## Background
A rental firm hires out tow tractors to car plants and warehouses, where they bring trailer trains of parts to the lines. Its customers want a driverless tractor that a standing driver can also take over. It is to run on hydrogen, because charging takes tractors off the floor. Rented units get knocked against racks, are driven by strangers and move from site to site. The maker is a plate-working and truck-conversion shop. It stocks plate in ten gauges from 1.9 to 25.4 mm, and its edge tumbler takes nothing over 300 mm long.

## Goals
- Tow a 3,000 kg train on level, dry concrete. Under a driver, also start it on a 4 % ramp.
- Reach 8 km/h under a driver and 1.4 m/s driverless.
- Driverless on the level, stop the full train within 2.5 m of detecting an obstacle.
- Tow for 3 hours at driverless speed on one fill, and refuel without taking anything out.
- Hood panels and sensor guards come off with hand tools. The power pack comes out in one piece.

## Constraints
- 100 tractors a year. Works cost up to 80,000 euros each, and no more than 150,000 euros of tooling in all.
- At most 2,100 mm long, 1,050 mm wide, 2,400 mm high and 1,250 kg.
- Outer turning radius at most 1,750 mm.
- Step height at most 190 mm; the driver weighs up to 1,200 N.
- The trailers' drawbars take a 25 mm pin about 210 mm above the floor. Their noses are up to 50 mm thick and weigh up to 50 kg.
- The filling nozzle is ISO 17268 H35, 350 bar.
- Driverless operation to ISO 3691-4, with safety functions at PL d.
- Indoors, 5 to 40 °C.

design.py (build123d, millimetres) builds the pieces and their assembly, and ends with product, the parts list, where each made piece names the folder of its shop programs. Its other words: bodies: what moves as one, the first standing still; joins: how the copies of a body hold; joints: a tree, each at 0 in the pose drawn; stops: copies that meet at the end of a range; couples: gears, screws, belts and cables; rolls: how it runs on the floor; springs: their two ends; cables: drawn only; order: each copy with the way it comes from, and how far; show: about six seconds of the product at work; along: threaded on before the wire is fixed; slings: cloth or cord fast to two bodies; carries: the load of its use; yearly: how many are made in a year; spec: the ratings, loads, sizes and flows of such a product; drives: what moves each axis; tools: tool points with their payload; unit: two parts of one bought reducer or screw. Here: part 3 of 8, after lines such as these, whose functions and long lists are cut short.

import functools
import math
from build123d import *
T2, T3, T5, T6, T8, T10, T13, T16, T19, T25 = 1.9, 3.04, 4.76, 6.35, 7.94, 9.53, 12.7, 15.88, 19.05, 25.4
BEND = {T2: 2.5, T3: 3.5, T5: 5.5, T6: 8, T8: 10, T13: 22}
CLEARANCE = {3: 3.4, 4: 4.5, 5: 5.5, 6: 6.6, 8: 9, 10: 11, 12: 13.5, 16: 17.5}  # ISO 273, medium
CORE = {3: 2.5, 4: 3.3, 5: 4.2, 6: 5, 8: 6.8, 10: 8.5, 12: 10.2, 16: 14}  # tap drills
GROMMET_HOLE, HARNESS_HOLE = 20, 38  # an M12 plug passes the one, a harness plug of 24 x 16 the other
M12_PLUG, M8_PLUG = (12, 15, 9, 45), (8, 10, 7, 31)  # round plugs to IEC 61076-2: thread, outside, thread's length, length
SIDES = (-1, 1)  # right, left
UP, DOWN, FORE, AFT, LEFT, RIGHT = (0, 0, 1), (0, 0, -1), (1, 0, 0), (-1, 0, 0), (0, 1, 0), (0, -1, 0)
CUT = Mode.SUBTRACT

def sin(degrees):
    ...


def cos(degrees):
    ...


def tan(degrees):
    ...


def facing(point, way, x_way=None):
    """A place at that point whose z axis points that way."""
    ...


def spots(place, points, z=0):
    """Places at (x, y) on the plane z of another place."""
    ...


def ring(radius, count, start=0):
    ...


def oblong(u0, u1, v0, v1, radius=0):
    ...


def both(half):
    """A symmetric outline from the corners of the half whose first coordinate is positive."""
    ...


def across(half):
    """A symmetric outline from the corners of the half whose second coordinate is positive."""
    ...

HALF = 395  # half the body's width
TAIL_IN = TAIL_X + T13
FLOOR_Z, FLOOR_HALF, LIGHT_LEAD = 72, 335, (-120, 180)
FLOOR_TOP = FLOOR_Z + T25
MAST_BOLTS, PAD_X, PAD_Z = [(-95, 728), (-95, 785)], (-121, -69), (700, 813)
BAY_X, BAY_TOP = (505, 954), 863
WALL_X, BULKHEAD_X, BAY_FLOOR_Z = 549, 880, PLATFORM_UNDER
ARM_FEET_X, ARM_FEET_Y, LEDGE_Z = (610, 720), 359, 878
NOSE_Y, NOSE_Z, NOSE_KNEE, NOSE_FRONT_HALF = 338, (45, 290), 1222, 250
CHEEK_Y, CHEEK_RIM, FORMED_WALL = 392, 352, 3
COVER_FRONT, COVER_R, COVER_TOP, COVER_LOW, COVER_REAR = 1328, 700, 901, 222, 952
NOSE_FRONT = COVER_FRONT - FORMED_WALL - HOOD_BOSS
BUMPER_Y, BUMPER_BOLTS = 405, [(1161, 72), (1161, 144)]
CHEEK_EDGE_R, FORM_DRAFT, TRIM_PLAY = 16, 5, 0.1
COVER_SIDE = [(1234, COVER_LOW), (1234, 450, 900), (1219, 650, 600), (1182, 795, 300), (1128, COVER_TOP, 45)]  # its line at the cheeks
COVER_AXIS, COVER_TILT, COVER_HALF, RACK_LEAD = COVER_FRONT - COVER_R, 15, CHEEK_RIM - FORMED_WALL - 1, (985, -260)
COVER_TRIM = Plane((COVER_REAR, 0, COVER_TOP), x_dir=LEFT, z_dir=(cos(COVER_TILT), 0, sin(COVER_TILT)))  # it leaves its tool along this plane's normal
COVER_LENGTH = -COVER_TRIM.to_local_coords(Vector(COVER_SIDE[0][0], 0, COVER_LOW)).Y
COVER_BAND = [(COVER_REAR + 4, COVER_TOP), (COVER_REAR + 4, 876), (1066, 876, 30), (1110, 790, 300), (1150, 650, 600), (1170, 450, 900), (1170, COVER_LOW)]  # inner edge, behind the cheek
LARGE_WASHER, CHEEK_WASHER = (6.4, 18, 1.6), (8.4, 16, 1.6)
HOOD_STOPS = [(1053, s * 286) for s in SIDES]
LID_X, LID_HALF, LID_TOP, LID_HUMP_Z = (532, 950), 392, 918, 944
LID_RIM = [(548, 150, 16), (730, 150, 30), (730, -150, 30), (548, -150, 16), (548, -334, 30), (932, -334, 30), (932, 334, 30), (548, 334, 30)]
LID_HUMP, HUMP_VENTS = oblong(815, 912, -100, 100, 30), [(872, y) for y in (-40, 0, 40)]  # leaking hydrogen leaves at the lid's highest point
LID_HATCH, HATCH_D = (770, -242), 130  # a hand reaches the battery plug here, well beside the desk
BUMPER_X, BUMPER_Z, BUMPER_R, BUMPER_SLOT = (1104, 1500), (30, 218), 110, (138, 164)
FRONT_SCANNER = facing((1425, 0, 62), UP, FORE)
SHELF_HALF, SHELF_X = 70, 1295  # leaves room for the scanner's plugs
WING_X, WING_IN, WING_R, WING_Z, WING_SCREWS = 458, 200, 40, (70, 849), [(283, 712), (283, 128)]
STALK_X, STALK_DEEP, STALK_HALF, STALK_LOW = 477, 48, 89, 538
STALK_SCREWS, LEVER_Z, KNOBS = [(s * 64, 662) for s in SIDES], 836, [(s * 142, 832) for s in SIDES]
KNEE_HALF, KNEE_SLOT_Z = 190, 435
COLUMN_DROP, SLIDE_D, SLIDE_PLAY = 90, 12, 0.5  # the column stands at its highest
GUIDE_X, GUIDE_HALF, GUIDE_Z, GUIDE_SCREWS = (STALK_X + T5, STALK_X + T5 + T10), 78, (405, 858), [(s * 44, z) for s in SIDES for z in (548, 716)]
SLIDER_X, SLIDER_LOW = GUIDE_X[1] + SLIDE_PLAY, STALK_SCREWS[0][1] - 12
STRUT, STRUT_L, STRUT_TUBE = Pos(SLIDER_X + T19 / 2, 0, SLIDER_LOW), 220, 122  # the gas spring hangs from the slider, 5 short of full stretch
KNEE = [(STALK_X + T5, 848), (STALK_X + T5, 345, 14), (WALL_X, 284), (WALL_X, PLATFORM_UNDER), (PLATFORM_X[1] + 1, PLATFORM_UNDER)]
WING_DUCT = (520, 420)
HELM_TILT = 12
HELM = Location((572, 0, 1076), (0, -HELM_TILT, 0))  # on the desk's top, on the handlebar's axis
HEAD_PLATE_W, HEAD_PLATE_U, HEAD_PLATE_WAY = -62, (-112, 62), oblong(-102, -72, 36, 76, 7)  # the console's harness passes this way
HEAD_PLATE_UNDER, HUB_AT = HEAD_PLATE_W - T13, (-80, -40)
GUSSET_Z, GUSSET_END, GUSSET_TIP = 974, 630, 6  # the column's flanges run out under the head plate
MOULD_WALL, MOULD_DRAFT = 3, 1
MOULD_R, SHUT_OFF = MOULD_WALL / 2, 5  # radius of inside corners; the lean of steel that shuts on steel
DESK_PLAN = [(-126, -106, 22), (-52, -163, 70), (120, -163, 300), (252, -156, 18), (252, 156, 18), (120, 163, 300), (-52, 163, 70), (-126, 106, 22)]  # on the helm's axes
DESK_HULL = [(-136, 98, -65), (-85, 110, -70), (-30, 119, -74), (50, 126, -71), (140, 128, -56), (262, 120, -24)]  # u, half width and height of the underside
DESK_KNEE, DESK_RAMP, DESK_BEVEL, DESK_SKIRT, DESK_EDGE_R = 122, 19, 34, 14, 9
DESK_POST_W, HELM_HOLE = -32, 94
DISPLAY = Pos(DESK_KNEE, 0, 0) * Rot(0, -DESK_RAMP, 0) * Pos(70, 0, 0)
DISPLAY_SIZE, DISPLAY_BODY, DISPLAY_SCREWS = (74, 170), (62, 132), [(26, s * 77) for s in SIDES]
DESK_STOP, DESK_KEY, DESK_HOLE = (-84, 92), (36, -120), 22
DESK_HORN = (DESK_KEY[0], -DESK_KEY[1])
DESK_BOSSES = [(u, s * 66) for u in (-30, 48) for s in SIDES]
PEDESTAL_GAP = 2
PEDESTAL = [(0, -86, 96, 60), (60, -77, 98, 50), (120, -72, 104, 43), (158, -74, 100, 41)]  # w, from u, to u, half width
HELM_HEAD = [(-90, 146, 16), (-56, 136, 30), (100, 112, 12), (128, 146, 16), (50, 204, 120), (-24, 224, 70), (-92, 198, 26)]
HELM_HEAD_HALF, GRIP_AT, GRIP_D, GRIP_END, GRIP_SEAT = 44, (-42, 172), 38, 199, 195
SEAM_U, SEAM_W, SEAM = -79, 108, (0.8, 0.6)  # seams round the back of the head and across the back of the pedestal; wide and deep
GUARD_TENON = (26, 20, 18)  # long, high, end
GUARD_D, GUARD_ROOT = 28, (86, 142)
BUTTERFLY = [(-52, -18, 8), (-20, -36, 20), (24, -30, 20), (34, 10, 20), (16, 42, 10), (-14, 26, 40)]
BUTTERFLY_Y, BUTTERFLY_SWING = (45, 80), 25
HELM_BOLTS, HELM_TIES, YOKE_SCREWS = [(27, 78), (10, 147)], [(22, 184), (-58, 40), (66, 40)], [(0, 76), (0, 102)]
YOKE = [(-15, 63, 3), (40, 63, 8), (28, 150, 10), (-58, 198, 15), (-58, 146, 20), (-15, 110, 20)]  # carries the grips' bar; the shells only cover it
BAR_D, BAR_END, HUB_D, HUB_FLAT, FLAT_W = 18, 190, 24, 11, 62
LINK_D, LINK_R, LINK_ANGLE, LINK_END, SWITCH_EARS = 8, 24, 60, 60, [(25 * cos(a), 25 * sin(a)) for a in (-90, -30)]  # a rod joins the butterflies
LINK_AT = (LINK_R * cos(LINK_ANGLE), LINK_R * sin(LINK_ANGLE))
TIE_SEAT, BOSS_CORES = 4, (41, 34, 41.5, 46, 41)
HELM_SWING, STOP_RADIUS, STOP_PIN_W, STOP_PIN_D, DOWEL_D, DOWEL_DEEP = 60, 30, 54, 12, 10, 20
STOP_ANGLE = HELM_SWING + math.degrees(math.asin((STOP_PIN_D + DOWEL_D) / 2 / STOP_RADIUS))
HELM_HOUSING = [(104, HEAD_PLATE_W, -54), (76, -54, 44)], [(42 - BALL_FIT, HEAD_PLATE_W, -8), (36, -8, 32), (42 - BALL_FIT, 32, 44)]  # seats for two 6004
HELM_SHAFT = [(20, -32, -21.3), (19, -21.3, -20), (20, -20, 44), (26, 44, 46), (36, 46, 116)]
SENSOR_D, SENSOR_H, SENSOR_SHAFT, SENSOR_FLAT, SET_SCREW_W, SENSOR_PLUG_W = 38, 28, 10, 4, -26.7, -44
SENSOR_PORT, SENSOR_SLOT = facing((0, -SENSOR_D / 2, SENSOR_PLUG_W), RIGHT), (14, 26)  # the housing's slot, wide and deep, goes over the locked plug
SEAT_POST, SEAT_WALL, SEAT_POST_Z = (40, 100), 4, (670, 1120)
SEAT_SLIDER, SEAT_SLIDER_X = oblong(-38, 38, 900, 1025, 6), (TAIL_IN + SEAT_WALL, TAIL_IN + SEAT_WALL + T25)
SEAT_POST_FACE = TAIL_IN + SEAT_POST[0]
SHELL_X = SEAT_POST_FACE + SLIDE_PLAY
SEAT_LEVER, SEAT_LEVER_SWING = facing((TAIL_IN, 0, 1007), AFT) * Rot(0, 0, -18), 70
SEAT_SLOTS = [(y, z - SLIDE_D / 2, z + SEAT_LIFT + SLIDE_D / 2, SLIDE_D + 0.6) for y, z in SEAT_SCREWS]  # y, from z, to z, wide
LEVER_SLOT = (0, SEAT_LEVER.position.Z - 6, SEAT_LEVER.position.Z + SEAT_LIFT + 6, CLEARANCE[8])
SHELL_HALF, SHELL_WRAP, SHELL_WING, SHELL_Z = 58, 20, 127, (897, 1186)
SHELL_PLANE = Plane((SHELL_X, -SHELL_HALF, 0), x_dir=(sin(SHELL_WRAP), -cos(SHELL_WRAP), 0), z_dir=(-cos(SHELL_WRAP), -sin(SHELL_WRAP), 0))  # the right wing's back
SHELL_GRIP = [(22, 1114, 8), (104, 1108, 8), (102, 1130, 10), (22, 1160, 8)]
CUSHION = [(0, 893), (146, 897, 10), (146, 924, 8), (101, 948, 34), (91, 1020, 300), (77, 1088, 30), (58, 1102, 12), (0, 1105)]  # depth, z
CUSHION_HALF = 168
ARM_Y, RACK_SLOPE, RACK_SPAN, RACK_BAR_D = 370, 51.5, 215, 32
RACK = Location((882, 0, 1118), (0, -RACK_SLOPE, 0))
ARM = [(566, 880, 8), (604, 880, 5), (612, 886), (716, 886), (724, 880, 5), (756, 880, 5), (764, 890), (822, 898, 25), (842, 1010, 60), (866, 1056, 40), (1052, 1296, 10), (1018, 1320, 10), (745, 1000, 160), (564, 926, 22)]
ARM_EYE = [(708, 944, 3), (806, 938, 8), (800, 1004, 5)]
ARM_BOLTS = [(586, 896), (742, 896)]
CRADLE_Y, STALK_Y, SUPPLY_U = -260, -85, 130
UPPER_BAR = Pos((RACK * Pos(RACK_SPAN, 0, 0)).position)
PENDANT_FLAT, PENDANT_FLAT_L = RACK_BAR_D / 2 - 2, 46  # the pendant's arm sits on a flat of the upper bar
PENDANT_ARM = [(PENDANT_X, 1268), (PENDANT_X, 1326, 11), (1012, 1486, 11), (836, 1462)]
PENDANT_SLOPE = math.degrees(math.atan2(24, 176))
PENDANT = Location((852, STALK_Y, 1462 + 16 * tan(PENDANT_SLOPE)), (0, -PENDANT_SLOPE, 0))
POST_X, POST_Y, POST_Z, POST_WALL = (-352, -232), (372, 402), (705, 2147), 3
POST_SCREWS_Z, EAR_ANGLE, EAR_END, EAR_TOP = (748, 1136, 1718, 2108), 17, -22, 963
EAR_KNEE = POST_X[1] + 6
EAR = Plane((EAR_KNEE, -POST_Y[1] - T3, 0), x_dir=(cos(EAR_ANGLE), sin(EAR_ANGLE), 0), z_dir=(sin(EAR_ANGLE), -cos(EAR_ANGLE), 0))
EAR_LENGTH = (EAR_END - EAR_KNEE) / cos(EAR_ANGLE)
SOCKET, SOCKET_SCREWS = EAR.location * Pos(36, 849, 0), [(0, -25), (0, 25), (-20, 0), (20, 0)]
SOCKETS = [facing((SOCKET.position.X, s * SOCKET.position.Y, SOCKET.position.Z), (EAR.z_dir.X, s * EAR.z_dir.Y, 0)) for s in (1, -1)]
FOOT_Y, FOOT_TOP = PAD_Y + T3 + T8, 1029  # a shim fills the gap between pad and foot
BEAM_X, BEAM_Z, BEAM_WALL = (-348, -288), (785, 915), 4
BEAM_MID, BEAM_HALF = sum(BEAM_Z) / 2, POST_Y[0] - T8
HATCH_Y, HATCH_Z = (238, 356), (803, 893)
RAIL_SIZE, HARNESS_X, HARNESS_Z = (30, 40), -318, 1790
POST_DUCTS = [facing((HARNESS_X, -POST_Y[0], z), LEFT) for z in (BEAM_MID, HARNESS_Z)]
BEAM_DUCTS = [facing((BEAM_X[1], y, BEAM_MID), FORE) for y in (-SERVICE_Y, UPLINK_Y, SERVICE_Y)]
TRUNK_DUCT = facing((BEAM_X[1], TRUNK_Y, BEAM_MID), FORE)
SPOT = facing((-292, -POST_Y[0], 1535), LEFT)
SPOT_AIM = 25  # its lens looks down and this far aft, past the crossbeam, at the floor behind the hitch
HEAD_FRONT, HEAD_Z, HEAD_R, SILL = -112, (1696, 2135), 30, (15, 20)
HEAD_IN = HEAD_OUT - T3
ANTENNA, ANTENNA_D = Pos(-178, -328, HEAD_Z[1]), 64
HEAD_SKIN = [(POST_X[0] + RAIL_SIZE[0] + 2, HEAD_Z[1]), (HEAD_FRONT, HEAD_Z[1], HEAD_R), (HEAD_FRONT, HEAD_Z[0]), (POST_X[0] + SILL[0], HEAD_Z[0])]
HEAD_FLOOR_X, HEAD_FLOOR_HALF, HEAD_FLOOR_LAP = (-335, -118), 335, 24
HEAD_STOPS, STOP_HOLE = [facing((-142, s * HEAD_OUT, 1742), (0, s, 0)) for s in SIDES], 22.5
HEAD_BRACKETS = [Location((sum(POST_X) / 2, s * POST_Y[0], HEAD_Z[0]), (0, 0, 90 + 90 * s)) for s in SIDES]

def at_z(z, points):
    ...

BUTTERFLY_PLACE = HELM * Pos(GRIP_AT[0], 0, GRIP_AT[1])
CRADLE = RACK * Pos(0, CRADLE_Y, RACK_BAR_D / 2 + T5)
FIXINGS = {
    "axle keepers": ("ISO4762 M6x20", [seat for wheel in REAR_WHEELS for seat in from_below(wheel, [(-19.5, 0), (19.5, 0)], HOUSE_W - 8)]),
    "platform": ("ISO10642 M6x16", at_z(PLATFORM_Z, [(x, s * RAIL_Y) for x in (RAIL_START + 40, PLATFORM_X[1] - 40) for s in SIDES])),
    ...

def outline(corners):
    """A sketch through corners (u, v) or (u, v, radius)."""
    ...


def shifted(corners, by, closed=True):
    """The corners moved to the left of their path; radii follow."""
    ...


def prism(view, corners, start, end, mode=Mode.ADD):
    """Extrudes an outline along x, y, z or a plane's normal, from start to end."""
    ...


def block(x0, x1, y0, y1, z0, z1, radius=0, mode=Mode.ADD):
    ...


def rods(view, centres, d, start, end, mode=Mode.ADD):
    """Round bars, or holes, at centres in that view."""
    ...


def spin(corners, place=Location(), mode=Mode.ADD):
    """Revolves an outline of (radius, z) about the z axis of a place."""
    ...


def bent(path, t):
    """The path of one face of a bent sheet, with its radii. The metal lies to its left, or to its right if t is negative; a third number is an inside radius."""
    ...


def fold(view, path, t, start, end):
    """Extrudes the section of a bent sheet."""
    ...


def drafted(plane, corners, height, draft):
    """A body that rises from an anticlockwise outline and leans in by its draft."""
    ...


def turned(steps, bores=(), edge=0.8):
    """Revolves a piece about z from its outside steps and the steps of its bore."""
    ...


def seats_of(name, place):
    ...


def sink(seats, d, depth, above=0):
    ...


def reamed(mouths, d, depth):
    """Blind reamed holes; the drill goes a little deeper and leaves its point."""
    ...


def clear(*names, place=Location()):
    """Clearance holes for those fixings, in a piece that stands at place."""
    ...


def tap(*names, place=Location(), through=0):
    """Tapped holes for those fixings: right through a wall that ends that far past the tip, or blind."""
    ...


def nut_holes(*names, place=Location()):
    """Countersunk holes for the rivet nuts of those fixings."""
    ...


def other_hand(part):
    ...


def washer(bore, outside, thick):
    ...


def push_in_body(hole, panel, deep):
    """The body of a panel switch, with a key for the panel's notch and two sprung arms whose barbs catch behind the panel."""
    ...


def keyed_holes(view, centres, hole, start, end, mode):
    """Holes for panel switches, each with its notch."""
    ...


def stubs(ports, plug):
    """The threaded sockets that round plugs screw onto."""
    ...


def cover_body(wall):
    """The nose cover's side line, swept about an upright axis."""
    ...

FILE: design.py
def make_nose_cover():
    with BuildPart() as part:
        add(cover_body(0))
        add(cover_body(FORMED_WALL), mode=CUT)
        prism(COVER_TRIM, oblong(-COVER_HALF, COVER_HALF, -COVER_LENGTH, 10), 0, 400, Mode.INTERSECT)
        rods("z", HOOD_STOPS, STOP_HOLE, COVER_TOP - 10, COVER_TOP, CUT)
        rods("z", [RACK_LEAD], HARNESS_HOLE, COVER_TOP - 10, COVER_TOP, CUT)
        clear("cover top")
        sink(FIXINGS["cover front"][1], CLEARANCE[8], 10, 1)
    return part.part


def make_cover_band():
    """Closes the nose cover's side as far as the cheek."""
    with BuildPart() as part:
        prism("y", [*[(x + FORMED_WALL, *rest) for x, *rest in COVER_SIDE], *COVER_BAND], 0, FORMED_WALL)
    return part.part


def lid_body(wall, past=0):
    """The bay lid's outer body, or the room inside it: a ledge, a raised rim round the tray, and a hump."""
    with BuildPart() as body:
        low, ledge = BAY_TOP - past, LEDGE_Z - TRIM_PLAY
        for corners, high, draft, edge in ((oblong(*LID_X, -LID_HALF, LID_HALF, 24), ledge, FORM_DRAFT, 8), (LID_RIM, LID_TOP, 12, 12), (LID_HUMP, LID_HUMP_Z, 20, 12)):
            drafted(Plane.XY.offset(low), shifted(corners, wall / cos(draft) - (past if high == ledge else wall) * tan(draft)), high - wall - low, draft)
            fillet(body.edges().group_by(Axis.Z)[-1], edge - wall)
            if high != ledge:
                step = body.faces().filter_by(Plane.XY).group_by(Axis.Z)[-2][0]
                fillet(step.inner_wires()[0].edges(), 3 + wall)
            low = high - wall
    return body.part


def make_bay_lid():
    with BuildPart() as part:
        add(lid_body(0))
        add(lid_body(FORMED_WALL, 1), mode=CUT)
        split(bisect_by=Plane.XY.offset(BAY_TOP + TRIM_PLAY), keep=Keep.TOP)
        rods("z", [(x, s * ARM_FEET_Y) for x in ARM_FEET_X for s in SIDES], 17, BAY_TOP, LEDGE_Z, CUT)
        rods("z", HUMP_VENTS, 10, LID_TOP, LID_HUMP_Z, CUT)
        rods("z", [LID_HATCH], HATCH_D, LID_TOP - 2 * FORMED_WALL, LID_TOP, CUT)
    return part.part


def make_lid_hatch():
    """A rubber cover that is pulled out by its tab."""
    r, wall = HATCH_D / 2, FORMED_WALL
    with BuildPart() as part:
        spin([(0, 0), (r - 3, 0), (r - 3, -wall - 2.5), (r + 1.5, -wall - 2.5, 1), (r + 1.5, -wall), (r, -wall), (r, 0), (r + 5, 0), (r + 5, 2.5, 1.5), (0, 2.5)])
        prism("y", [(-52, 2.5), (-44, 2.5), (-26, 5), (-26, 7), (-52, 4.5)], -20, 20)
    return part.part


def make_lid_spacer():
    return washer(9, 16, LEDGE_Z - BAY_TOP)


def make_bumper():
    (x0, x1), (z0, z1) = BUMPER_X, BUMPER_Z
    centre = (x1 - BUMPER_R - T6, BUMPER_Y - BUMPER_R - T6)
    with BuildPart() as part:
        fold("z", across([(x0, BUMPER_Y), (x1, BUMPER_Y, BUMPER_R)]), -T6, z0, z1)
        prism("y", [(x0, 158), (x0 + 72, z1), (x0, z1)], -BUMPER_Y, BUMPER_Y, CUT)
        prism("x", oblong(8 - centre[1], centre[1] - 8, *BUMPER_SLOT), x1 - T6, x1, CUT)  # the scanner looks through these
        for s in SIDES:
            prism("z", [(centre[0] + r * cos(angle), s * (centre[1] + r * sin(angle))) for r, angle in ((0, 0), (200, 4), (200, 70))], *BUMPER_SLOT, CUT)
        clear("bumper")
        tap("bumper lights", "bumper threads", through=T6)
    return part.part

def make_bumper_top():
    with BuildPart() as part:
        prism("z", across([(NOSE_FRONT + 6, NOSE_FRONT_HALF + 4), (1238, NOSE_Y + 6), (1238, BUMPER_Y - T6), (BUMPER_X[1] - T6, BUMPER_Y - T6, BUMPER_R)]), BUMPER_Z[1] - T5 - 2, BUMPER_Z[1] - 2)
    return part.part


def make_bumper_shelf():
    top = FRONT_SCANNER.position.Z
    with BuildPart() as part:
        fold("y", [(SHELF_X, BUMPER_Z[1] - T5 - 2), (SHELF_X, top), (BUMPER_X[1] - T6, top)], -T5, -SHELF_HALF, SHELF_HALF)
        clear("front scanner")
    return part.part


# ---------------------------------------------------------------- console


def make_wing_right():
    with BuildPart() as part:
        fold("z", [(WALL_X - 1, -WING_IN), (WING_X, -WING_IN), (WING_X, -HALF, WING_R), (BAY_X[0] - 1, -HALF)], T5, *WING_Z)
        block(WING_X - 1, WALL_X, -FLOOR_HALF - 2, 0, 0, FLOOR_TOP + 1, mode=CUT)
        clear("wings")
    return part.part


def make_wing_left():
    with BuildPart() as part:
        add(other_hand(make_wing_right()))
        rods("y", [WING_DUCT], HARNESS_HOLE, WING_IN, WING_IN + T5, CUT)
    return part.part


def make_wing_cap():
    with BuildPart() as part:
        prism("z", [(BAY_X[0] - 1, WING_IN + T5), (WING_X + T5, WING_IN + T5, BEND[T5]), (WING_X + T5, HALF - T5, WING_R), (BAY_X[0] - 1, HALF - T5)], -T3 / 2, T3 / 2)
    return part.part


def make_knee_panel():
    with BuildPart() as part:
        fold("y", KNEE, -T3, -KNEE_HALF, KNEE_HALF)
        prism("x", oblong(-STALK_HALF - 3, STALK_HALF + 3, KNEE_SLOT_Z, 900, 3), STALK_X, STALK_X + T5, CUT)
        rods("x", KNOBS, CLEARANCE[8], STALK_X, STALK_X + T5, CUT)
        clear("knee panel")
    return part.part


def make_column_guide():
    """The column's two sleeves and the lever's stud run in its slots; the sleeves stop it at both ends."""
    with BuildPart() as part:
        prism("x", oblong(-GUIDE_HALF, GUIDE_HALF, *GUIDE_Z, 4), *GUIDE_X)
        for (y, z), wide, past in (*[(at, SLIDE_D + 0.6, SLIDE_D / 2) for at in STALK_SCREWS], ((0, LEVER_Z), CLEARANCE[12], 8)):
            prism("x", oblong(y - wide / 2, y + wide / 2, z - COLUMN_DROP - past, z + past, wide / 2 - 0.01), *GUIDE_X, CUT)
        clear("column guide")
    return part.part


def make_strut_foot():
    top = SLIDER_LOW - STRUT_L
    with BuildPart() as part:
        prism("z", across([(GUIDE_X[1], 20), (STRUT.position.X + 10, 14, 6)]), top - T10, top)
        rods("z", [(STRUT.position.X, 0)], 6, top - T10, top, CUT)
    return part.part


def make_slider():
    """Screwed to the column through the sleeves; the lever draws its tongue against the guide."""
    (y, z), half, head = STALK_SCREWS[1], 11, 15
    with BuildPart() as part:
        prism("x", both([(y + 12, SLIDER_LOW, 6), (y + 12, z + 12, 6), (half, z + 12, 10), (half, LEVER_Z - 2 * head, 20), (head, LEVER_Z - head, 20), (head, LEVER_Z + head, 8)]), SLIDER_X, SLIDER_X + T19)
        rods("x", [(0, LEVER_Z)], 12, SLIDER_X, SLIDER_X + T19, CUT)
        tap("steering column", through=T19)
        sink([STRUT * Rot(180, 0, 0)], 6, 10)
        sink([STRUT * Rot(180, 0, 0)], CORE[6], 13)
    return part.part


def make_slide_sleeve():
    return spacer(8.4, SLIDE_D, 0, T10 + SLIDE_PLAY)


def make_strut_tube():
    with BuildPart() as part:
        spin([(3.05, -STRUT_TUBE), (7.5, -STRUT_TUBE, 1.5), (7.5, 0, 2), (3, 0), (3, 8), (0, 8), (0, -5), (3.05, -5)])
    return part.part


def make_strut_rod():
    with BuildPart() as part:
        spin([(0, -STRUT_L - 8), (3, -STRUT_L - 8), (3, -STRUT_L), (5, -STRUT_L), (5, 3 - STRUT_L), (3, 3 - STRUT_L), (3, 16 - STRUT_TUBE), (0, 16 - STRUT_TUBE)])
    return part.part


def head_plate_z(x):
    """The underside of the steering head's plate."""
    return HELM.position.Z + (x - HELM.position.X) * tan(HELM_TILT) + HEAD_PLATE_UNDER / cos(HELM_TILT)


def make_steering_column():
    """Its web and both flanges are welded to the head plate."""
    x0, x1, bend_end = STALK_X, STALK_X + STALK_DEEP, STALK_X + T5 + BEND[T5] + 2
    web, top = head_plate_z(x0 + 1), head_plate_z(GUSSET_END)
    with BuildPart() as part:
        fold("z", across([(GUSSET_END, STALK_HALF), (x0, STALK_HALF)]), T5, STALK_LOW, top)
        prism("y", [(x0, web), (bend_end, web), (bend_end, head_plate_z(bend_end)), (GUSSET_END, top), (x0, top)], -STALK_HALF, STALK_HALF, CUT)
        prism("y", [(x1, STALK_LOW), (GUSSET_END, STALK_LOW), (GUSSET_END, top - GUSSET_TIP), (x1, GUSSET_Z, 12)], -STALK_HALF, STALK_HALF, CUT)
        rods("x", [(0, LEVER_Z)], CLEARANCE[12], x0, x0 + T5, CUT)
        clear("steering column")
    return part.part


def make_steering_column_back():
    x = STALK_X + STALK_DEEP - 2
    with BuildPart() as part:
        block(x - T3, x, T5 - STALK_HALF, STALK_HALF - T5, BAY_TOP + 4, head_plate_z(x - T3))
    return part.part


def make_head_plate():
    with BuildPart() as part:
        block(*HEAD_PLATE_U, -STALK_HALF, STALK_HALF, HEAD_PLATE_UNDER, HEAD_PLATE_W, 6)
        prism("z", HEAD_PLATE_WAY, HEAD_PLATE_UNDER, HEAD_PLATE_W, CUT)
        clear("desk", "steering sensor", place=HELM)
        tap("helm housing", "Console hub", place=HELM, through=T13)
    return part.part


def peg(place, d, length, mode=Mode.ADD, radius=0):
    """A moulded boss or core: d at its place, where its edge has that radius, growing along z by the draft."""
    spin([(0, 0), (d / 2, 0, radius), (d / 2 + length * tan(MOULD_DRAFT), length), (0, length)], place, mode)


def creases(edges, body):
    """Those of the edges at which two faces of the body meet at an angle."""
    sides = {}
    for face in body.faces():
        for edge in face.edges():
            sides.setdefault(edge, []).append(face)
    return [edge for edge in edges if sides[edge][0].normal_at(edge @ 0.5).get_angle(sides[edge][-1].normal_at(edge @ 0.5)) > 15]


def under_desk(depth):
    """All that lies more than that depth under the desk's top, which is flat round the handlebar and rises to the nose."""
    with BuildPart() as body:
        prism("y", [(-200, -150), (320, -150), (320, (320 - DESK_KNEE) * tan(DESK_RAMP) - depth), (DESK_KNEE, -depth, 90), (-200, -depth)], -250, 250)
    return body.part


def plate_recess(wall):
    """The tub's recess for the head plate, or what lies that far round it."""
    corners = oblong(HEAD_PLATE_U[0] - 2, HEAD_PLATE_U[1] + 2, -STALK_HALF - 2, STALK_HALF + 2, 4)
    with BuildPart() as body:
        drafted(Plane.XY.offset(HEAD_PLATE_W - 20), shifted(corners, -wall), 20 + wall, MOULD_DRAFT)
        fillet(body.edges().group_by(Axis.Z)[-1], MOULD_R + wall / 3)
    return body.part


def tub_hull(wall):
    """The tub's outer body, or the room inside it: a lofted keel under an upright band, with a recess for the head plate. The room's corners are rounded."""
    top = 60
    with BuildPart() as body:
        loft([Plane.YZ.offset(u) * outline(shifted(both([(half, low, 24), (half + (top - low) * tan(DESK_BEVEL), top)]), wall)) for u, half, low in DESK_HULL])
        extrude(facing((0, 0, 40), DOWN, FORE) * outline(shifted(DESK_PLAN, wall - (40 + DESK_SKIRT) * tan(MOULD_DRAFT))), 130, dir=DOWN, taper=MOULD_DRAFT, mode=Mode.INTERSECT)
        if wall:
            fillet(creases([edge for edge in body.edges() if edge.bounding_box().min.Z < 30], body), MOULD_R)
        add(plate_recess(wall), mode=CUT)
        if wall:
            fillet(creases([edge for edge in body.edges(Select.NEW) if edge.center().Z < HEAD_PLATE_W], body), MOULD_R)
        for u, v in DESK_BOSSES:
            peg(facing((u, v, DESK_POST_W - MOULD_WALL + wall), DOWN), 9 + 1.7 * wall, 34, CUT, 0 if wall else 1)  # hollow posts
        if wall:
            fillet(body.edges().filter_by(GeomType.CIRCLE).filter_by(lambda edge: edge.is_closed and edge.center().Z < DESK_POST_W - 1), MOULD_R)
    return body.part


@functools.cache
def tub_room():
    with BuildPart() as room:
        add(tub_hull(MOULD_WALL))
        rods("z", [(0, 0)], HELM_HOUSING[0][0][0] + 3, HEAD_PLATE_W, HEAD_PLATE_W + 8)
        block(HUB_AT[0] - 31, HUB_AT[0] + 33, -70, 78, HEAD_PLATE_W, HEAD_PLATE_W + 8, 3)  # round the hub and its cable
        rods("z", DESK_BOSSES, CLEARANCE[5], DESK_POST_W - MOULD_WALL, DESK_POST_W + 1)
    return room.part


def make_desk_tub():
    with BuildPart() as part:
        add(tub_hull(0))
        add(tub_room(), mode=CUT)
        add(under_desk(DESK_SKIRT), mode=Mode.INTERSECT)
    return part.part


def top_hull(wall):
    """The outer body of the desk's top, or the room inside it."""
    with BuildPart() as body:
        drafted(Plane.XY.offset(-DESK_SKIRT - 4), shifted(DESK_PLAN, wall - 4 * tan(MOULD_DRAFT)), 70, MOULD_DRAFT)
        add(under_desk(wall), mode=Mode.INTERSECT)
        fillet([edge for edge in body.edges() if edge.bounding_box().min.Z > -DESK_SKIRT and edge.bounding_box().size.Y < 290 or edge.center().X > DESK_PLAN[3][0] - 6 and edge.center().Z > 20], DESK_EDGE_R - wall)
    return body.part


@functools.cache
def top_room():
    with BuildPart() as room:
        add(top_hull(MOULD_WALL))
        rods("z", [(0, 0)], HELM_HOLE, -8, 0)
        keyed_holes("z", [DESK_STOP, DESK_KEY, DESK_HORN], DESK_HOLE, -8, 0, Mode.ADD)
        u, v = (DISPLAY_BODY[0] / 2 + 1) * cos(DESK_RAMP), DISPLAY_BODY[1] / 2 + 0.3
        block(DISPLAY.position.X - u, DISPLAY.position.X + u + 1, -v, v, -8, 40, 2)
        add(under_desk(0), mode=Mode.INTERSECT)
    return room.part


def make_desk_top():
    with BuildPart() as part:
        add(top_hull(0))
        add(top_room(), mode=CUT)
        add(under_desk(DESK_SKIRT), mode=CUT)
        for u, v in DESK_BOSSES:
            peg(Pos(u, v, DESK_POST_W), 10, -DESK_POST_W - 1)
            peg(facing((u, v, -MOULD_WALL), DOWN), 5.2, -DESK_POST_W - MOULD_WALL - 8, CUT)
        rods("z", DESK_BOSSES, 6, DESK_POST_W, DESK_POST_W + 8.5, CUT)  # for the inserts
        sink(spots(DISPLAY, DISPLAY_SCREWS), CLEARANCE[4], 2 * MOULD_WALL, 1)
    return part.part


def make_insert():
    with BuildPart() as part:
        spin(oblong(2.5, 3, -8, 0))
    return part.part


def make_display():
    u, v = DISPLAY_SIZE[0] / 2, DISPLAY_SIZE[1] / 2
    with BuildPart() as part:
        prism("y", [(-u, 0), (u, 0), (u - 2, 26, 3), (u - 14, 26, 3), (u - 20, 9), (-u, 6, 2)], -v, v)
        block(-DISPLAY_BODY[0] / 2, DISPLAY_BODY[0] / 2, -DISPLAY_BODY[1] / 2, DISPLAY_BODY[1] / 2, -22, 0, 4)
        tap("display", place=HELM * DISPLAY)
    return part.part


def make_desk_stop():
    with BuildPart() as part:
        push_in_body(DESK_HOLE, MOULD_WALL, 30)
        spin([(0, 0), (14, 0), (14, 8), (9, 8), (9, 14), (20, 14, 2), (20, 32, 7), (0, 32)])
    return part.part


def make_key_switch():
    with BuildPart() as part:
        push_in_body(DESK_HOLE, MOULD_WALL, 30)
        spin([(0, 0), (14, 0), (14, 12, 2), (0, 12)])
        prism("x", [(-4, 12), (4, 12), (12, 20, 3), (11, 36, 5), (-11, 36, 5), (-12, 20, 3)], -2, 2)
    return part.part


def make_horn_button():
    with BuildPart() as part:
        push_in_body(DESK_HOLE, MOULD_WALL, 30)
        spin([(0, 0), (14, 0), (14, 6, 1.5), (11, 6), (11, 9, 2), (0, 9)])
    return part.part


def make_knob():
    with BuildPart() as part:
        spin([(0, -20), (4, -20), (4, 0), (11, 0), (11, 8), (21, 12, 3), (21, 28, 7), (0, 28)])
    return part.part


def make_clamping_lever():
    with BuildPart() as part:
        spin([(0, -30), (6, -30), (6, 0), (17, 0), (17, 10), (12, 14), (12, 38, 4), (0, 38)])
        prism("x", [(0, 20), (0, 36), (-60, 46, 5), (-110, 46, 4), (-110, 37, 4), (-60, 35, 5)], -8, 8)
    return part.part


# ---------------------------------------------------------------- handlebar


def make_helm_housing():
    with BuildPart() as part:
        turned(*HELM_HOUSING)
        clear("helm housing", place=HELM)
        reamed(at_z(44, [(STOP_RADIUS * cos(STOP_ANGLE), s * STOP_RADIUS * sin(STOP_ANGLE)) for s in SIDES]), DOWEL_D, DOWEL_DEEP)
        block(-SENSOR_SLOT[0] / 2, SENSOR_SLOT[0] / 2, -HELM_HOUSING[0][0][0] / 2, 0, HEAD_PLATE_W, HEAD_PLATE_W + SENSOR_SLOT[1], mode=CUT)
        rods("y", [(0, SET_SCREW_W)], 6, 0, 39, CUT)  # reaches the set screw
    return part.part


def make_helm_shaft():
    d, _, top = HELM_SHAFT[-1]
    with BuildPart() as part:
        turned(HELM_SHAFT)
        block(-d, d, -d, 0, FLAT_W, top, mode=CUT)  # flat for the yoke
        tap("yoke", place=HELM, through=T13)
        rods("x", [(0, STOP_PIN_W)], STOP_PIN_D, -d, d, CUT)
        reamed([facing((0, 0, HELM_SHAFT[0][1]), DOWN)], SENSOR_SHAFT, 18)
        rods("y", [(0, SET_SCREW_W)], 4, 0, 11, CUT)
    return part.part


def pin(d, length):
    with BuildPart() as part:
        turned([(d, 0, length)], edge=0.4)
    return part.part


def make_set_screw():
    with BuildPart() as part:
        turned([(4, -6, 0)], edge=0.5)
        prism("z", ring(1 / cos(30), 6), -2.5, 0, CUT)
    return part.part


def make_stop_pin():
    return pin(STOP_PIN_D, 50)


def make_stop_dowel():
    return pin(DOWEL_D, 35)


def make_yoke():
    with BuildPart() as part:
        prism("y", YOKE, -T13, 0)
        rods("y", [GRIP_AT], BAR_D, -T13, 0, CUT)
        clear("yoke", "handlebar clamp", place=HELM)
        tap("travel switch", place=HELM, through=T13)
    return part.part


def make_grip_bar():
    with BuildPart() as part:
        rods("y", [(0, 0)], BAR_D, -BAR_END, BAR_END)
        tap("grips", place=BUTTERFLY_PLACE)
    return part.part


def make_link_rod():
    with BuildPart() as part:
        rods("y", [LINK_AT], LINK_D, -LINK_END, LINK_END)
        tap("butterflies", place=BUTTERFLY_PLACE)
    return part.part


def make_steering_sensor_case():
    with BuildPart() as part:
        rods("z", [(0, 0)], SENSOR_D, HEAD_PLATE_W, HEAD_PLATE_W + SENSOR_H)
        rods("z", [(0, 0)], SENSOR_SHAFT + 0.15, HEAD_PLATE_W + 14, HEAD_PLATE_W + SENSOR_H, CUT)
        stubs([SENSOR_PORT], M8_PLUG)
        tap("steering sensor", place=HELM)
    return part.part


def make_steering_sensor_shaft():
    with BuildPart() as part:
        turned([(SENSOR_SHAFT - 0.02, HEAD_PLATE_W + 14.1, -16)], edge=0.4)
        block(-SENSOR_SHAFT, SENSOR_SHAFT, SENSOR_FLAT, SENSOR_SHAFT, HELM_SHAFT[0][1], 0, mode=CUT)  # the set screw bears on this flat
    return part.part


def pedestal_section(row, wall):
    w, u0, u1, half = row
    return Plane.XY.offset(w) * outline(shifted([(u0 - 1, 8), (u0 + 1, -0.55 * half, 14), ((u0 + u1) / 2, -1.12 * half, 110), (u1 - 1, -0.7 * half, 26), (u1 + 1, 8)], wall))


def shell_hull(wall):
    """The right half of the handlebar, or the room inside it: a lofted pedestal under a rounded head. Both run past the parting.
    The room runs on under the open foot as a wedge, on which the mould's halves shut."""
    deepest = 1.1 * PEDESTAL[0][3]
    lean, foot = SHUT_OFF if wall == MOULD_WALL else MOULD_DRAFT, PEDESTAL_GAP + deepest * tan(MOULD_DRAFT)
    with BuildPart() as body:
        drafted(Plane.XZ.offset(-4), shifted(HELM_HEAD, wall), HELM_HEAD_HALF + 4 - wall, MOULD_DRAFT)
        fillet(body.edges().group_by(Axis.Y)[0], 11 - wall)
        loft([pedestal_section(row, wall) for row in PEDESTAL])
        if wall == MOULD_WALL:
            extrude(pedestal_section(PEDESTAL[0], wall), 6, dir=DOWN)
        elif not wall:
            fillet(creases([edge for edge in body.edges(Select.NEW) if edge.center().Y < 3], body), MOULD_R)  # where the head sits on the pedestal
        prism("x", [(20, -10), (-80, -10), *[(y, foot - (deepest + y) * tan(lean)) for y in (-80, 20)]], -120, 120, CUT)
    return body.part


def tenon(grown=0):
    """The hand guard's tapered tenon, or what lies that far round it."""
    (u, w), (long, high, end) = GUARD_ROOT, GUARD_TENON
    corners = shifted(oblong(u - long / 2, u + long / 2, w - high / 2, w + high / 2, 8), -grown)
    with BuildPart() as body:
        extrude(Plane.XZ.offset(HELM_HEAD_HALF) * outline(corners), HELM_HEAD_HALF - end + grown, dir=LEFT, taper=MOULD_DRAFT)
        fillet(body.edges().group_by(Axis.Y)[-1], MOULD_R + grown)
    return body.part


def shell_seats(ties, bolts):
    """Places on the axes of the handlebar's screws, that far out from the parting."""
    return [facing((u, -y, w), RIGHT) for points, y in ((HELM_TIES, ties), (HELM_BOLTS, bolts)) for u, w in points]


def shell_seams():
    wide, deep = SEAM
    with BuildPart() as seams:
        for corners in (oblong(SEAM_U - wide / 2, SEAM_U + wide / 2, 136, 230), oblong(-90, -62, SEAM_W - wide / 2, SEAM_W + wide / 2)):
            drafted(Plane.XZ, corners, HELM_HEAD_HALF + 1, -0.6 * MOULD_DRAFT)
        add(shell_hull(deep), mode=CUT)
    return seams.part


@functools.cache
def shell_outside(screwed):
    """A shell's outer body. One shell takes the screws' heads, the other the inserts."""
    with BuildPart() as body:
        add(shell_hull(0))
        add(shell_seams(), mode=CUT)
        add(tenon(0.4), mode=CUT)
        for seat in shell_seats(TIE_SEAT, TIE_SEAT) * screwed:
            peg(seat, 9.5, 60, CUT, 0.5)
    return body.part


@functools.cache
def shell_room(screwed):
    """The room in a shell. Two of the five screws pass through the yoke, which lies in the right shell."""
    feet = shell_seats(0, 0 if screwed else T13)
    with BuildPart() as ribs:
        for foot in feet:
            peg(foot, 14 if screwed else 10, 70)
        add(tenon(MOULD_WALL))
    with BuildPart() as room:
        add(shell_hull(MOULD_WALL))
        add(ribs.part, mode=CUT)
        fillet([edge for edge in room.edges(Select.NEW) if edge.center().Y < -30], MOULD_R)  # roots of the bosses and the tenon's pocket
        rods("y", [GRIP_AT], HUB_D + 1, -HELM_HEAD_HALF, -30)
        swing = Plane.XZ.shift_origin((GRIP_AT[0], 0, GRIP_AT[1])).location * Rot(0, 0, LINK_ANGLE - BUTTERFLY_SWING)  # a curved slot for the link rod
        revolve(swing * (Plane.XZ * outline(oblong(LINK_R - 5, LINK_R + 5, 30, HELM_HEAD_HALF))), Axis(swing.position, RIGHT), 2 * BUTTERFLY_SWING)
        rods(Plane(swing), [(LINK_R * cos(angle), LINK_R * sin(angle)) for angle in (0, 2 * BUTTERFLY_SWING)], 10, 30, HELM_HEAD_HALF)
        for foot in feet:
            rods(Plane(foot), [(0, 0)], CLEARANCE[5] if screwed else 6, -1, TIE_SEAT if screwed else 8.5)
        for seat, deep in zip(shell_seats(0, 0), BOSS_CORES * (not screwed)):
            peg(seat * Pos(0, 0, deep) * Rot(180, 0, 0), 4.4, deep)
    return room.part


def shell(screwed):
    with BuildPart() as part:
        add(shell_outside(screwed))
        add(shell_room(screwed), mode=CUT)
        split(bisect_by=Plane.XZ, keep=Keep.TOP)
    return part.part


def make_handlebar_right():
    return shell(False)


def make_handlebar_left():
    return other_hand(shell(True))


def make_grip_right():
    """A grip on the steel bar; its hand guard ends in the shell and keeps it from turning."""
    (u, w), (root_u, root_w) = GRIP_AT, GUARD_ROOT
    out = GRIP_END - GUARD_D / 2 - 3
    with BuildPart() as part:
        spin([(0, BUTTERFLY_Y[1] + 1), (GRIP_D / 2 - 3, BUTTERFLY_Y[1] + 1), (GRIP_D / 2, 130, 200), (GRIP_D / 2 + 1, GRIP_END, 6), (0, GRIP_END)], facing((u, 0, w), RIGHT))
        with BuildLine() as guard:
            FilletPolyline((u, -out, w), (root_u - 54, -out, root_w - 2), (root_u, -100, root_w), (root_u, -HELM_HEAD_HALF, root_w), radius=45)
        with BuildSketch(Plane(guard.line @ 0, z_dir=guard.line % 0)):
            Circle(GUARD_D / 2)
        sweep(path=guard.line)
        add(tenon())
        rods("y", [GRIP_AT], BAR_D + 0.4, -BAR_END, 0, CUT)
        rods("y", [GRIP_AT], LARGE_WASHER[1] + 1, -GRIP_END, -GRIP_SEAT, CUT)
        clear("grips", place=HELM)
    return part.part


def make_grip_left():
    return other_hand(make_grip_right())


def switch_hub(play=0):
    """The travel switch's hollow shaft, with a flat for the left butterfly."""
    with BuildPart() as hub:
        rods("y", [(0, 0)], HUB_D + play, 0.2, BUTTERFLY_Y[1] - 8 + play)
        block(HUB_FLAT + play / 2, HUB_D, BUTTERFLY_Y[0] - 1, BUTTERFLY_Y[1], -HUB_D, HUB_D, mode=CUT)
    return hub.part


def butterfly(side):
    with BuildPart() as part:
        prism("y", BUTTERFLY, *(side * y for y in BUTTERFLY_Y))
        fillet(part.edges().group_by(Axis.Y)[-(side > 0)], 7)
        rods("y", [(0, 0)], BAR_D + 0.6, -BUTTERFLY_Y[1], BUTTERFLY_Y[1], CUT)
        rods("y", [LINK_AT], LINK_D + 0.3, -LINK_END, LINK_END, CUT)
        clear("butterflies", place=BUTTERFLY_PLACE)
        sink(seats_of("butterflies", BUTTERFLY_PLACE), 8, 0, 8)
        if side > 0:
            add(switch_hub(0.3), mode=CUT)
    return part.part


def make_butterfly_right():
    return butterfly(-1)


def make_butterfly_left():
    return butterfly(1)


def make_travel_switch_case():
    with BuildPart() as part:
        rods("y", [(0, 0)], 36, 0, 28)
        prism("y", [(-6, 0), (-6, -31, 5), (32, -12, 5), (12, 6)], 0, 3)
        rods("y", [(0, 0)], HUB_D + 0.1, 0, 28, CUT)
        clear("travel switch", place=BUTTERFLY_PLACE)
    return part.part


def make_travel_switch_shaft():
    with BuildPart() as part:
        add(switch_hub())
        rods("y", [(0, 0)], BAR_D + 0.6, 0, BUTTERFLY_Y[1], CUT)
    return part.part


# ---------------------------------------------------------------- backrest


def tube(view, u0, u1, v0, v1, wall, start, end):
    prism(view, oblong(u0, u1, v0, v1, 2 * wall), start, end)
    prism(view, oblong(u0 + wall, u1 - wall, v0 + wall, v1 - wall, wall), start, end, CUT)


def make_backrest_post():
    """The backrest's four sleeves run in its front wall and stop it at both ends; the lever's stud runs in its rear wall."""
    with BuildPart() as part:
        tube("z", TAIL_IN, SEAT_POST_FACE, -SEAT_POST[1] / 2, SEAT_POST[1] / 2, SEAT_WALL, *SEAT_POST_Z)
        clear("backrest post")
        sink(FIXINGS["backrest post"][1], 18, 0, SEAT_POST[0])  # the heads pass the front wall
        for x, slots in ((SEAT_POST_FACE - SEAT_WALL, SEAT_SLOTS), (TAIL_IN, [LEVER_SLOT])):
            for y, z0, z1, wide in slots:
                prism("x", oblong(y - wide / 2, y + wide / 2, z0, z1, wide / 2 - 0.001), x, x + SEAT_WALL, CUT)
    return part.part


def make_backrest_slider():
    """Screwed to the shell through the sleeves; the lever draws it against the post's rear wall."""
    with BuildPart() as part:
        prism("x", SEAT_SLIDER, *SEAT_SLIDER_X)
        rods("x", [(0, SEAT_LEVER.position.Z)], 8, *SEAT_SLIDER_X, CUT)
        tap("backrest shell", through=T25)
    return part.part


def make_backrest_sleeve():
    return spacer(8.4, SLIDE_D, 0, SHELL_X - SEAT_SLIDER_X[1])


def make_backrest_cap():
    half, low = SEAT_POST[1] / 2, SEAT_POST_Z[1]
    with BuildPart() as part:
        block(TAIL_IN - 3, SEAT_POST_FACE - 0.5, -half - 3, half + 3, low, 1192, 8)
        fillet(part.edges().group_by(Axis.Z)[-1], 6)
        prism("x", oblong(-40, 40, low + 12, 1180, 12), TAIL_IN - 3, TAIL_IN + 14, CUT)  # finger well
        rods("y", [(TAIL_IN + 6, low + 38)], 26, -41, 41)  # hand grip
        bore = oblong(TAIL_IN + SEAT_WALL, SEAT_POST_FACE - SEAT_WALL, SEAT_WALL - half, half - SEAT_WALL, SEAT_WALL)
        prism("z", shifted(bore, 0.3), low - 20, low)  # glued into the post
        prism("z", shifted(bore, 3.3), low - 20, low + 8, CUT)
    return part.part


def make_backrest_lever():
    with BuildPart() as part:
        spin([(0, -20), (4, -20), (4, 0), (11, 0), (11, 8), (9, 10), (9, 26, 3), (0, 26)])
        prism("y", [(0, 14), (45, 22, 5), (88, 22, 2), (88, 28, 2), (45, 29, 5), (0, 24)], -5, 5)
    return part.part


def shell_line(wing):
    """The right half of the backrest's back, from above."""
    return [(SHELL_X, 0), (SHELL_X, -SHELL_HALF), (SHELL_X + wing * sin(SHELL_WRAP), -SHELL_HALF - wing * cos(SHELL_WRAP))]


def make_backrest_shell():
    (low, top), past = SHELL_Z, SHELL_WING + 10
    with BuildPart() as part:
        fold("z", shell_line(SHELL_WING + 5), T6, low, top)
        prism(SHELL_PLANE, [(8, top), (SHELL_WING, top - 42, 36), (SHELL_WING - 8, low), (past, low), (past, top)], -T6 - 1, 1, CUT)
        prism(SHELL_PLANE, SHELL_GRIP, -T6 - 1, 1, CUT)
        mirror(about=Plane.XZ)
        clear("backrest shell")
    return part.part


def behind_cushion():
    front = shifted(bent(shell_line(300), T6), T6, closed=False)[1:]
    with BuildPart() as body:
        prism("z", across([*front, (SHELL_X - 60, front[-1][1])]), 800, 1200)
    return body.part


def make_backrest_cushion():
    back = SHELL_X + T6
    with BuildPart() as part:
        prism("y", [(back + c[0], *c[1:]) for c in CUSHION], -CUSHION_HALF - 1, CUSHION_HALF + 1)
        prism("z", across([(back, CUSHION_HALF), (back + 160, CUSHION_HALF - 8)]), 880, 1110, Mode.INTERSECT)
        fillet([e for e in part.edges() if abs(e.center().Y) > 100 and e.center().X > back + 1], 7)
        add(behind_cushion(), mode=CUT)
    return part.part


# ---------------------------------------------------------------- accessory rack


def make_rack_arm():
    with BuildPart() as part:
        prism("y", ARM, 0, T8)
        prism("y", ARM_EYE, 0, T8, CUT)
        clear("arms", "rack bars", place=Pos(0, ARM_Y, 0))
    return part.part


def make_arm_foot():
    with BuildPart() as part:
        block(ARM_BOLTS[0][0] - 16, ARM_BOLTS[1][0] + 16, -11, 11, LEDGE_Z, LEDGE_Z + 30)
        clear("arm feet", place=Pos(0, ARM_FEET_Y, 0))
        rods("y", ARM_BOLTS, 8, -11, 11, CUT)
    return part.part


def rack_bar(place, *fixings):
    with BuildPart() as part:
        rods("y", [(0, 0)], RACK_BAR_D, -ARM_Y, ARM_Y)
        tap("rack bars", *fixings, place=place)
    return part.part


def make_lower_bar():
    return rack_bar(RACK, "rack plate")

def make_upper_bar():
    radius = RACK_BAR_D / 2
    with BuildPart() as part:
        add(rack_bar(UPPER_BAR, "rack plate", "pendant arm"))
        block(PENDANT_FLAT, radius, STALK_Y - PENDANT_FLAT_L / 2, STALK_Y + PENDANT_FLAT_L / 2, -radius, radius, mode=CUT)
    return part.part


def make_bar_collar():
    with BuildPart() as part:  # its clamping screw is drawn as one with it
        turned([(48, -8, 8)], [(RACK_BAR_D, -8, 8)])
        rods("y", [(24, 0)], 12, -14, 14)
        block(0, 26, -1, 1, -8, 8, mode=CUT)
    return part.part


def make_rack_plate():
    with BuildPart() as part:
        block(-20, RACK_SPAN + 20, CRADLE_Y - 75, CRADLE_Y + 75, RACK_BAR_D / 2, RACK_BAR_D / 2 + T5, 10)
        clear("rack plate", place=RACK)
        tap("cradle", "Terminal supply", place=RACK, through=T5)
    return part.part


def make_cradle():
    with BuildPart() as part:
        block(42, 236, -32, 32, 0, 4, 8)
        spin([(0, 0), (22, 0), (14, 14), (19, 26, 10), (14, 40), (0, 40)], Pos(110, 0, 0))
        prism("y", [(62, 40, 5), (190, 40, 5), (200, 58), (74, 58), (74, 96, 3), (62, 96, 5)], -42, 42)
        for s in SIDES:
            prism("y", [(70, 56), (170, 56), (150, 84, 6), (70, 92)], s * 36, s * 42)
        clear("cradle", place=CRADLE)
    return part.part


def make_hand_terminal():
    with BuildPart() as part:
        block(74, 276, -36, 36, 58, 90, 10)
        fillet(part.edges().group_by(Axis.Z)[-1], 5)
        block(180, 262, -27, 27, 88.5, 90, 2, CUT)  # screen
        with Locations(*[(92 + 16 * row, y, 90) for row in range(5) for y in (-18, 0, 18)]):
            Box(10, 13, 3)
    return part.part


def make_pendant_arm():
    with BuildPart() as part:
        fold("y", PENDANT_ARM, -T6, STALK_Y - 22, STALK_Y + 22)
        clear("pendant arm", "pendant")
    return part.part


def make_pendant():
    upright = Plane(Rot(0, PENDANT_SLOPE, 0) * Plane.XZ.location)
    with BuildPart() as part:
        prism(upright, oblong(-24, 22, -200, -44, 6), -20, 20)
        prism(upright, [(18, -196), (70, -196, 14), (82, -120, 60), (18, -52)], -8, 8)  # grip
        prism(upright, [(26, -176, 4), (58, -176, 8), (64, -124, 30), (26, -84, 4)], -8, 8, CUT)
        prism(upright, oblong(-2, 16, -224, -198, 4), -8, 8)
        for k in range(7):
            prism(upright, oblong(-25, -22, -188 + 19 * k, -184 + 19 * k), -20, 20, CUT)
        rods("z", [(0, 0)], 14, -50, 0)
        tap("pendant", place=PENDANT)
    return part.part


# ---------------------------------------------------------------- mast


def post(side):
    with BuildPart() as part:
        tube("z", *POST_X, *sorted(side * y for y in POST_Y), POST_WALL, *POST_Z)
        nut_holes("post covers rear", "post covers side", "head box", "head brackets")
        if side < 0:
            nut_holes("spot lamp")
            sink(POST_DUCTS, HARNESS_HOLE, POST_WALL)
            rods("y", [(SPOT.position.X, SPOT.position.Z)], 12, -POST_Y[0], -POST_Y[0] - POST_WALL, CUT)
    return part.part


def make_post_right():
    return post(-1)


def make_post_left():
    return post(1)


def make_post_cap():
    with BuildPart() as part:
        block(*POST_X, 0, POST_Y[1] - POST_Y[0], 0, T3, 2 * POST_WALL)
        rods("z", [(sum(POST_X) / 2, 15)], 4, 0, T3, CUT)  # vent
    return part.part


def make_top_rail():
    top = POST_Z[1] + 1
    with BuildPart() as part:
        tube("y", POST_X[0], POST_X[0] + RAIL_SIZE[0], top - RAIL_SIZE[1], top, 2, -POST_Y[0], POST_Y[0])
    return part.part


def make_mast_foot_right():
    with BuildPart() as part:
        fold("z", [(POST_X[0], -POST_Y[0]), (-222, -POST_Y[0]), (-160, -FOOT_Y), (PAD_X[1], -FOOT_Y)], T8, POST_Z[0] - 3, FOOT_TOP)
        prism("y", [(-335, FOOT_TOP), (-240, 962), (-240, PAD_Z[1], 6), (0, PAD_Z[1]), (0, FOOT_TOP)], -400, -300, CUT)
        rods("y", [(HARNESS_X, BEAM_MID)], HARNESS_HOLE + 8, -400, -300, CUT)
        clear("mast")
        tap("foot threads", through=T8)
    return part.part


def make_mast_foot_left():
    return other_hand(make_mast_foot_right())


def make_crossbeam():
    with BuildPart() as part:
        tube("y", *BEAM_X, *BEAM_Z, BEAM_WALL, -BEAM_HALF, BEAM_HALF)
        rods("x", [(sum(HATCH_Y) / 2, BEAM_MID)], 24, BEAM_X[0], BEAM_X[0] + BEAM_WALL, CUT)
        sink(BEAM_DUCTS, GROMMET_HOLE, BEAM_WALL)
        sink([TRUNK_DUCT], HARNESS_HOLE, BEAM_WALL)
        nut_holes("beam cover", "beam hatch")
    return part.part


def make_beam_cover():
    with BuildPart() as part:
        fold("y", [(BEAM_X[1], BEAM_Z[1]), (BEAM_X[0], BEAM_Z[1]), (BEAM_X[0], BEAM_Z[0]), (BEAM_X[1] - 20, BEAM_Z[0])], -T3, 6 - BEAM_HALF, BEAM_HALF - 6)
        rods("x", [(sum(HATCH_Y) / 2, BEAM_MID)], 50, BEAM_X[0] - T3, BEAM_X[0], CUT)
        clear("beam cover", "beam hatch")
    return part.part


def make_beam_hatch():
    with BuildPart() as part:
        prism("x", oblong(*HATCH_Y, *HATCH_Z, 3), BEAM_X[0] - T3 - T2, BEAM_X[0] - T3)
        clear("beam hatch")
    return part.part


def make_post_cover_right():
    out, top = -POST_Y[1] - T3, POST_Z[1] + T3
    with BuildPart() as part:
        fold("z", [(POST_X[0] - T3, -POST_Y[0]), (POST_X[0] - T3, out), (EAR_KNEE, out), (EAR_END, out + EAR_LENGTH * sin(EAR_ANGLE))], T3, POST_Z[0] - 3, top)
        block(POST_X[1], 0, -410, -300, EAR_TOP, top, mode=CUT)
        prism(EAR, [(4, EAR_TOP), (60, 914), (EAR_LENGTH + 1, 831), (EAR_LENGTH + 1, EAR_TOP)], -T3 - 1, 1, CUT)
        rods(EAR, [((x - EAR_KNEE) / cos(EAR_ANGLE) + 0.5, z) for x, z in MAST_BOLTS], 32, -T3, 0, CUT)
        rods(Plane(SOCKET), [(0, 0)], 20, -T3, 0, CUT)
        clear("post covers rear", "post covers side")
        nut_holes("service sockets")
    return part.part


def make_post_cover_left():
    return other_hand(make_post_cover_right())


def make_service_socket():
    with BuildPart() as part:
        prism("z", [(0, -40, 8), (32, 0, 12), (0, 40, 8), (-32, 0, 12)], 0, 3)
        spin([(0, -10), (9.5, -10), (9.5, 0), (13, 0), (13, 8), (15, 8), (14, 26, 3), (0, 26)])
        clear("service sockets", place=SOCKETS[0])
    return part.part


def make_spot_lamp():
    """A ribbed barrel, with its lens in the side."""
    lens = Pos(0, 0, 53) * Rot(0, 0, SPOT_AIM) * Rot(-90, 0, 0)
    with BuildPart() as part:
        block(-45, 45, -14, 14, 0, 4, 8)
        spin([(0, 0), (24, 0), (24, 22), (28, 24), (28, 80), (31, 82), (31, 100, 3), (0, 100)])
        with Locations(*[Rot(0, 0, 90 + SPOT_AIM + angle) * Pos(29, 0, 53) for angle in range(60, 301, 20)]):
            Box(4, 3, 54)  # cooling ribs
        spin([(0, 10), (21, 10), (21, 31, 1), (18, 31), (18, 29), (0, 29)], lens)
        clear("spot lamp", place=SPOT)
    return part.part


def make_head_bracket():
    with BuildPart() as part:
        fold("x", [(0, -52), (0, 0), (34, 0)], -T3, -52, 52)
        clear("head brackets", place=HEAD_BRACKETS[0])
    return part.part


def make_head_skin():
    with BuildPart() as part:
        fold("y", HEAD_SKIN, -T2, -HEAD_IN, HEAD_IN)
        prism("z", shifted(oblong(*HEAD_FLOOR_X, -HEAD_FLOOR_HALF, HEAD_FLOOR_HALF, 36), HEAD_FLOOR_LAP), HEAD_Z[0], HEAD_Z[0] + T2, CUT)
        sink([ANTENNA], 12.5, T2)
        nut_holes("head floor")
    return part.part


def make_antenna():
    with BuildPart() as part:
        spin([(0, -14), (6, -14), (6, 0), (ANTENNA_D / 2, 0), (ANTENNA_D / 2 - 3, 18, 14), (0, 18)])
    return part.part
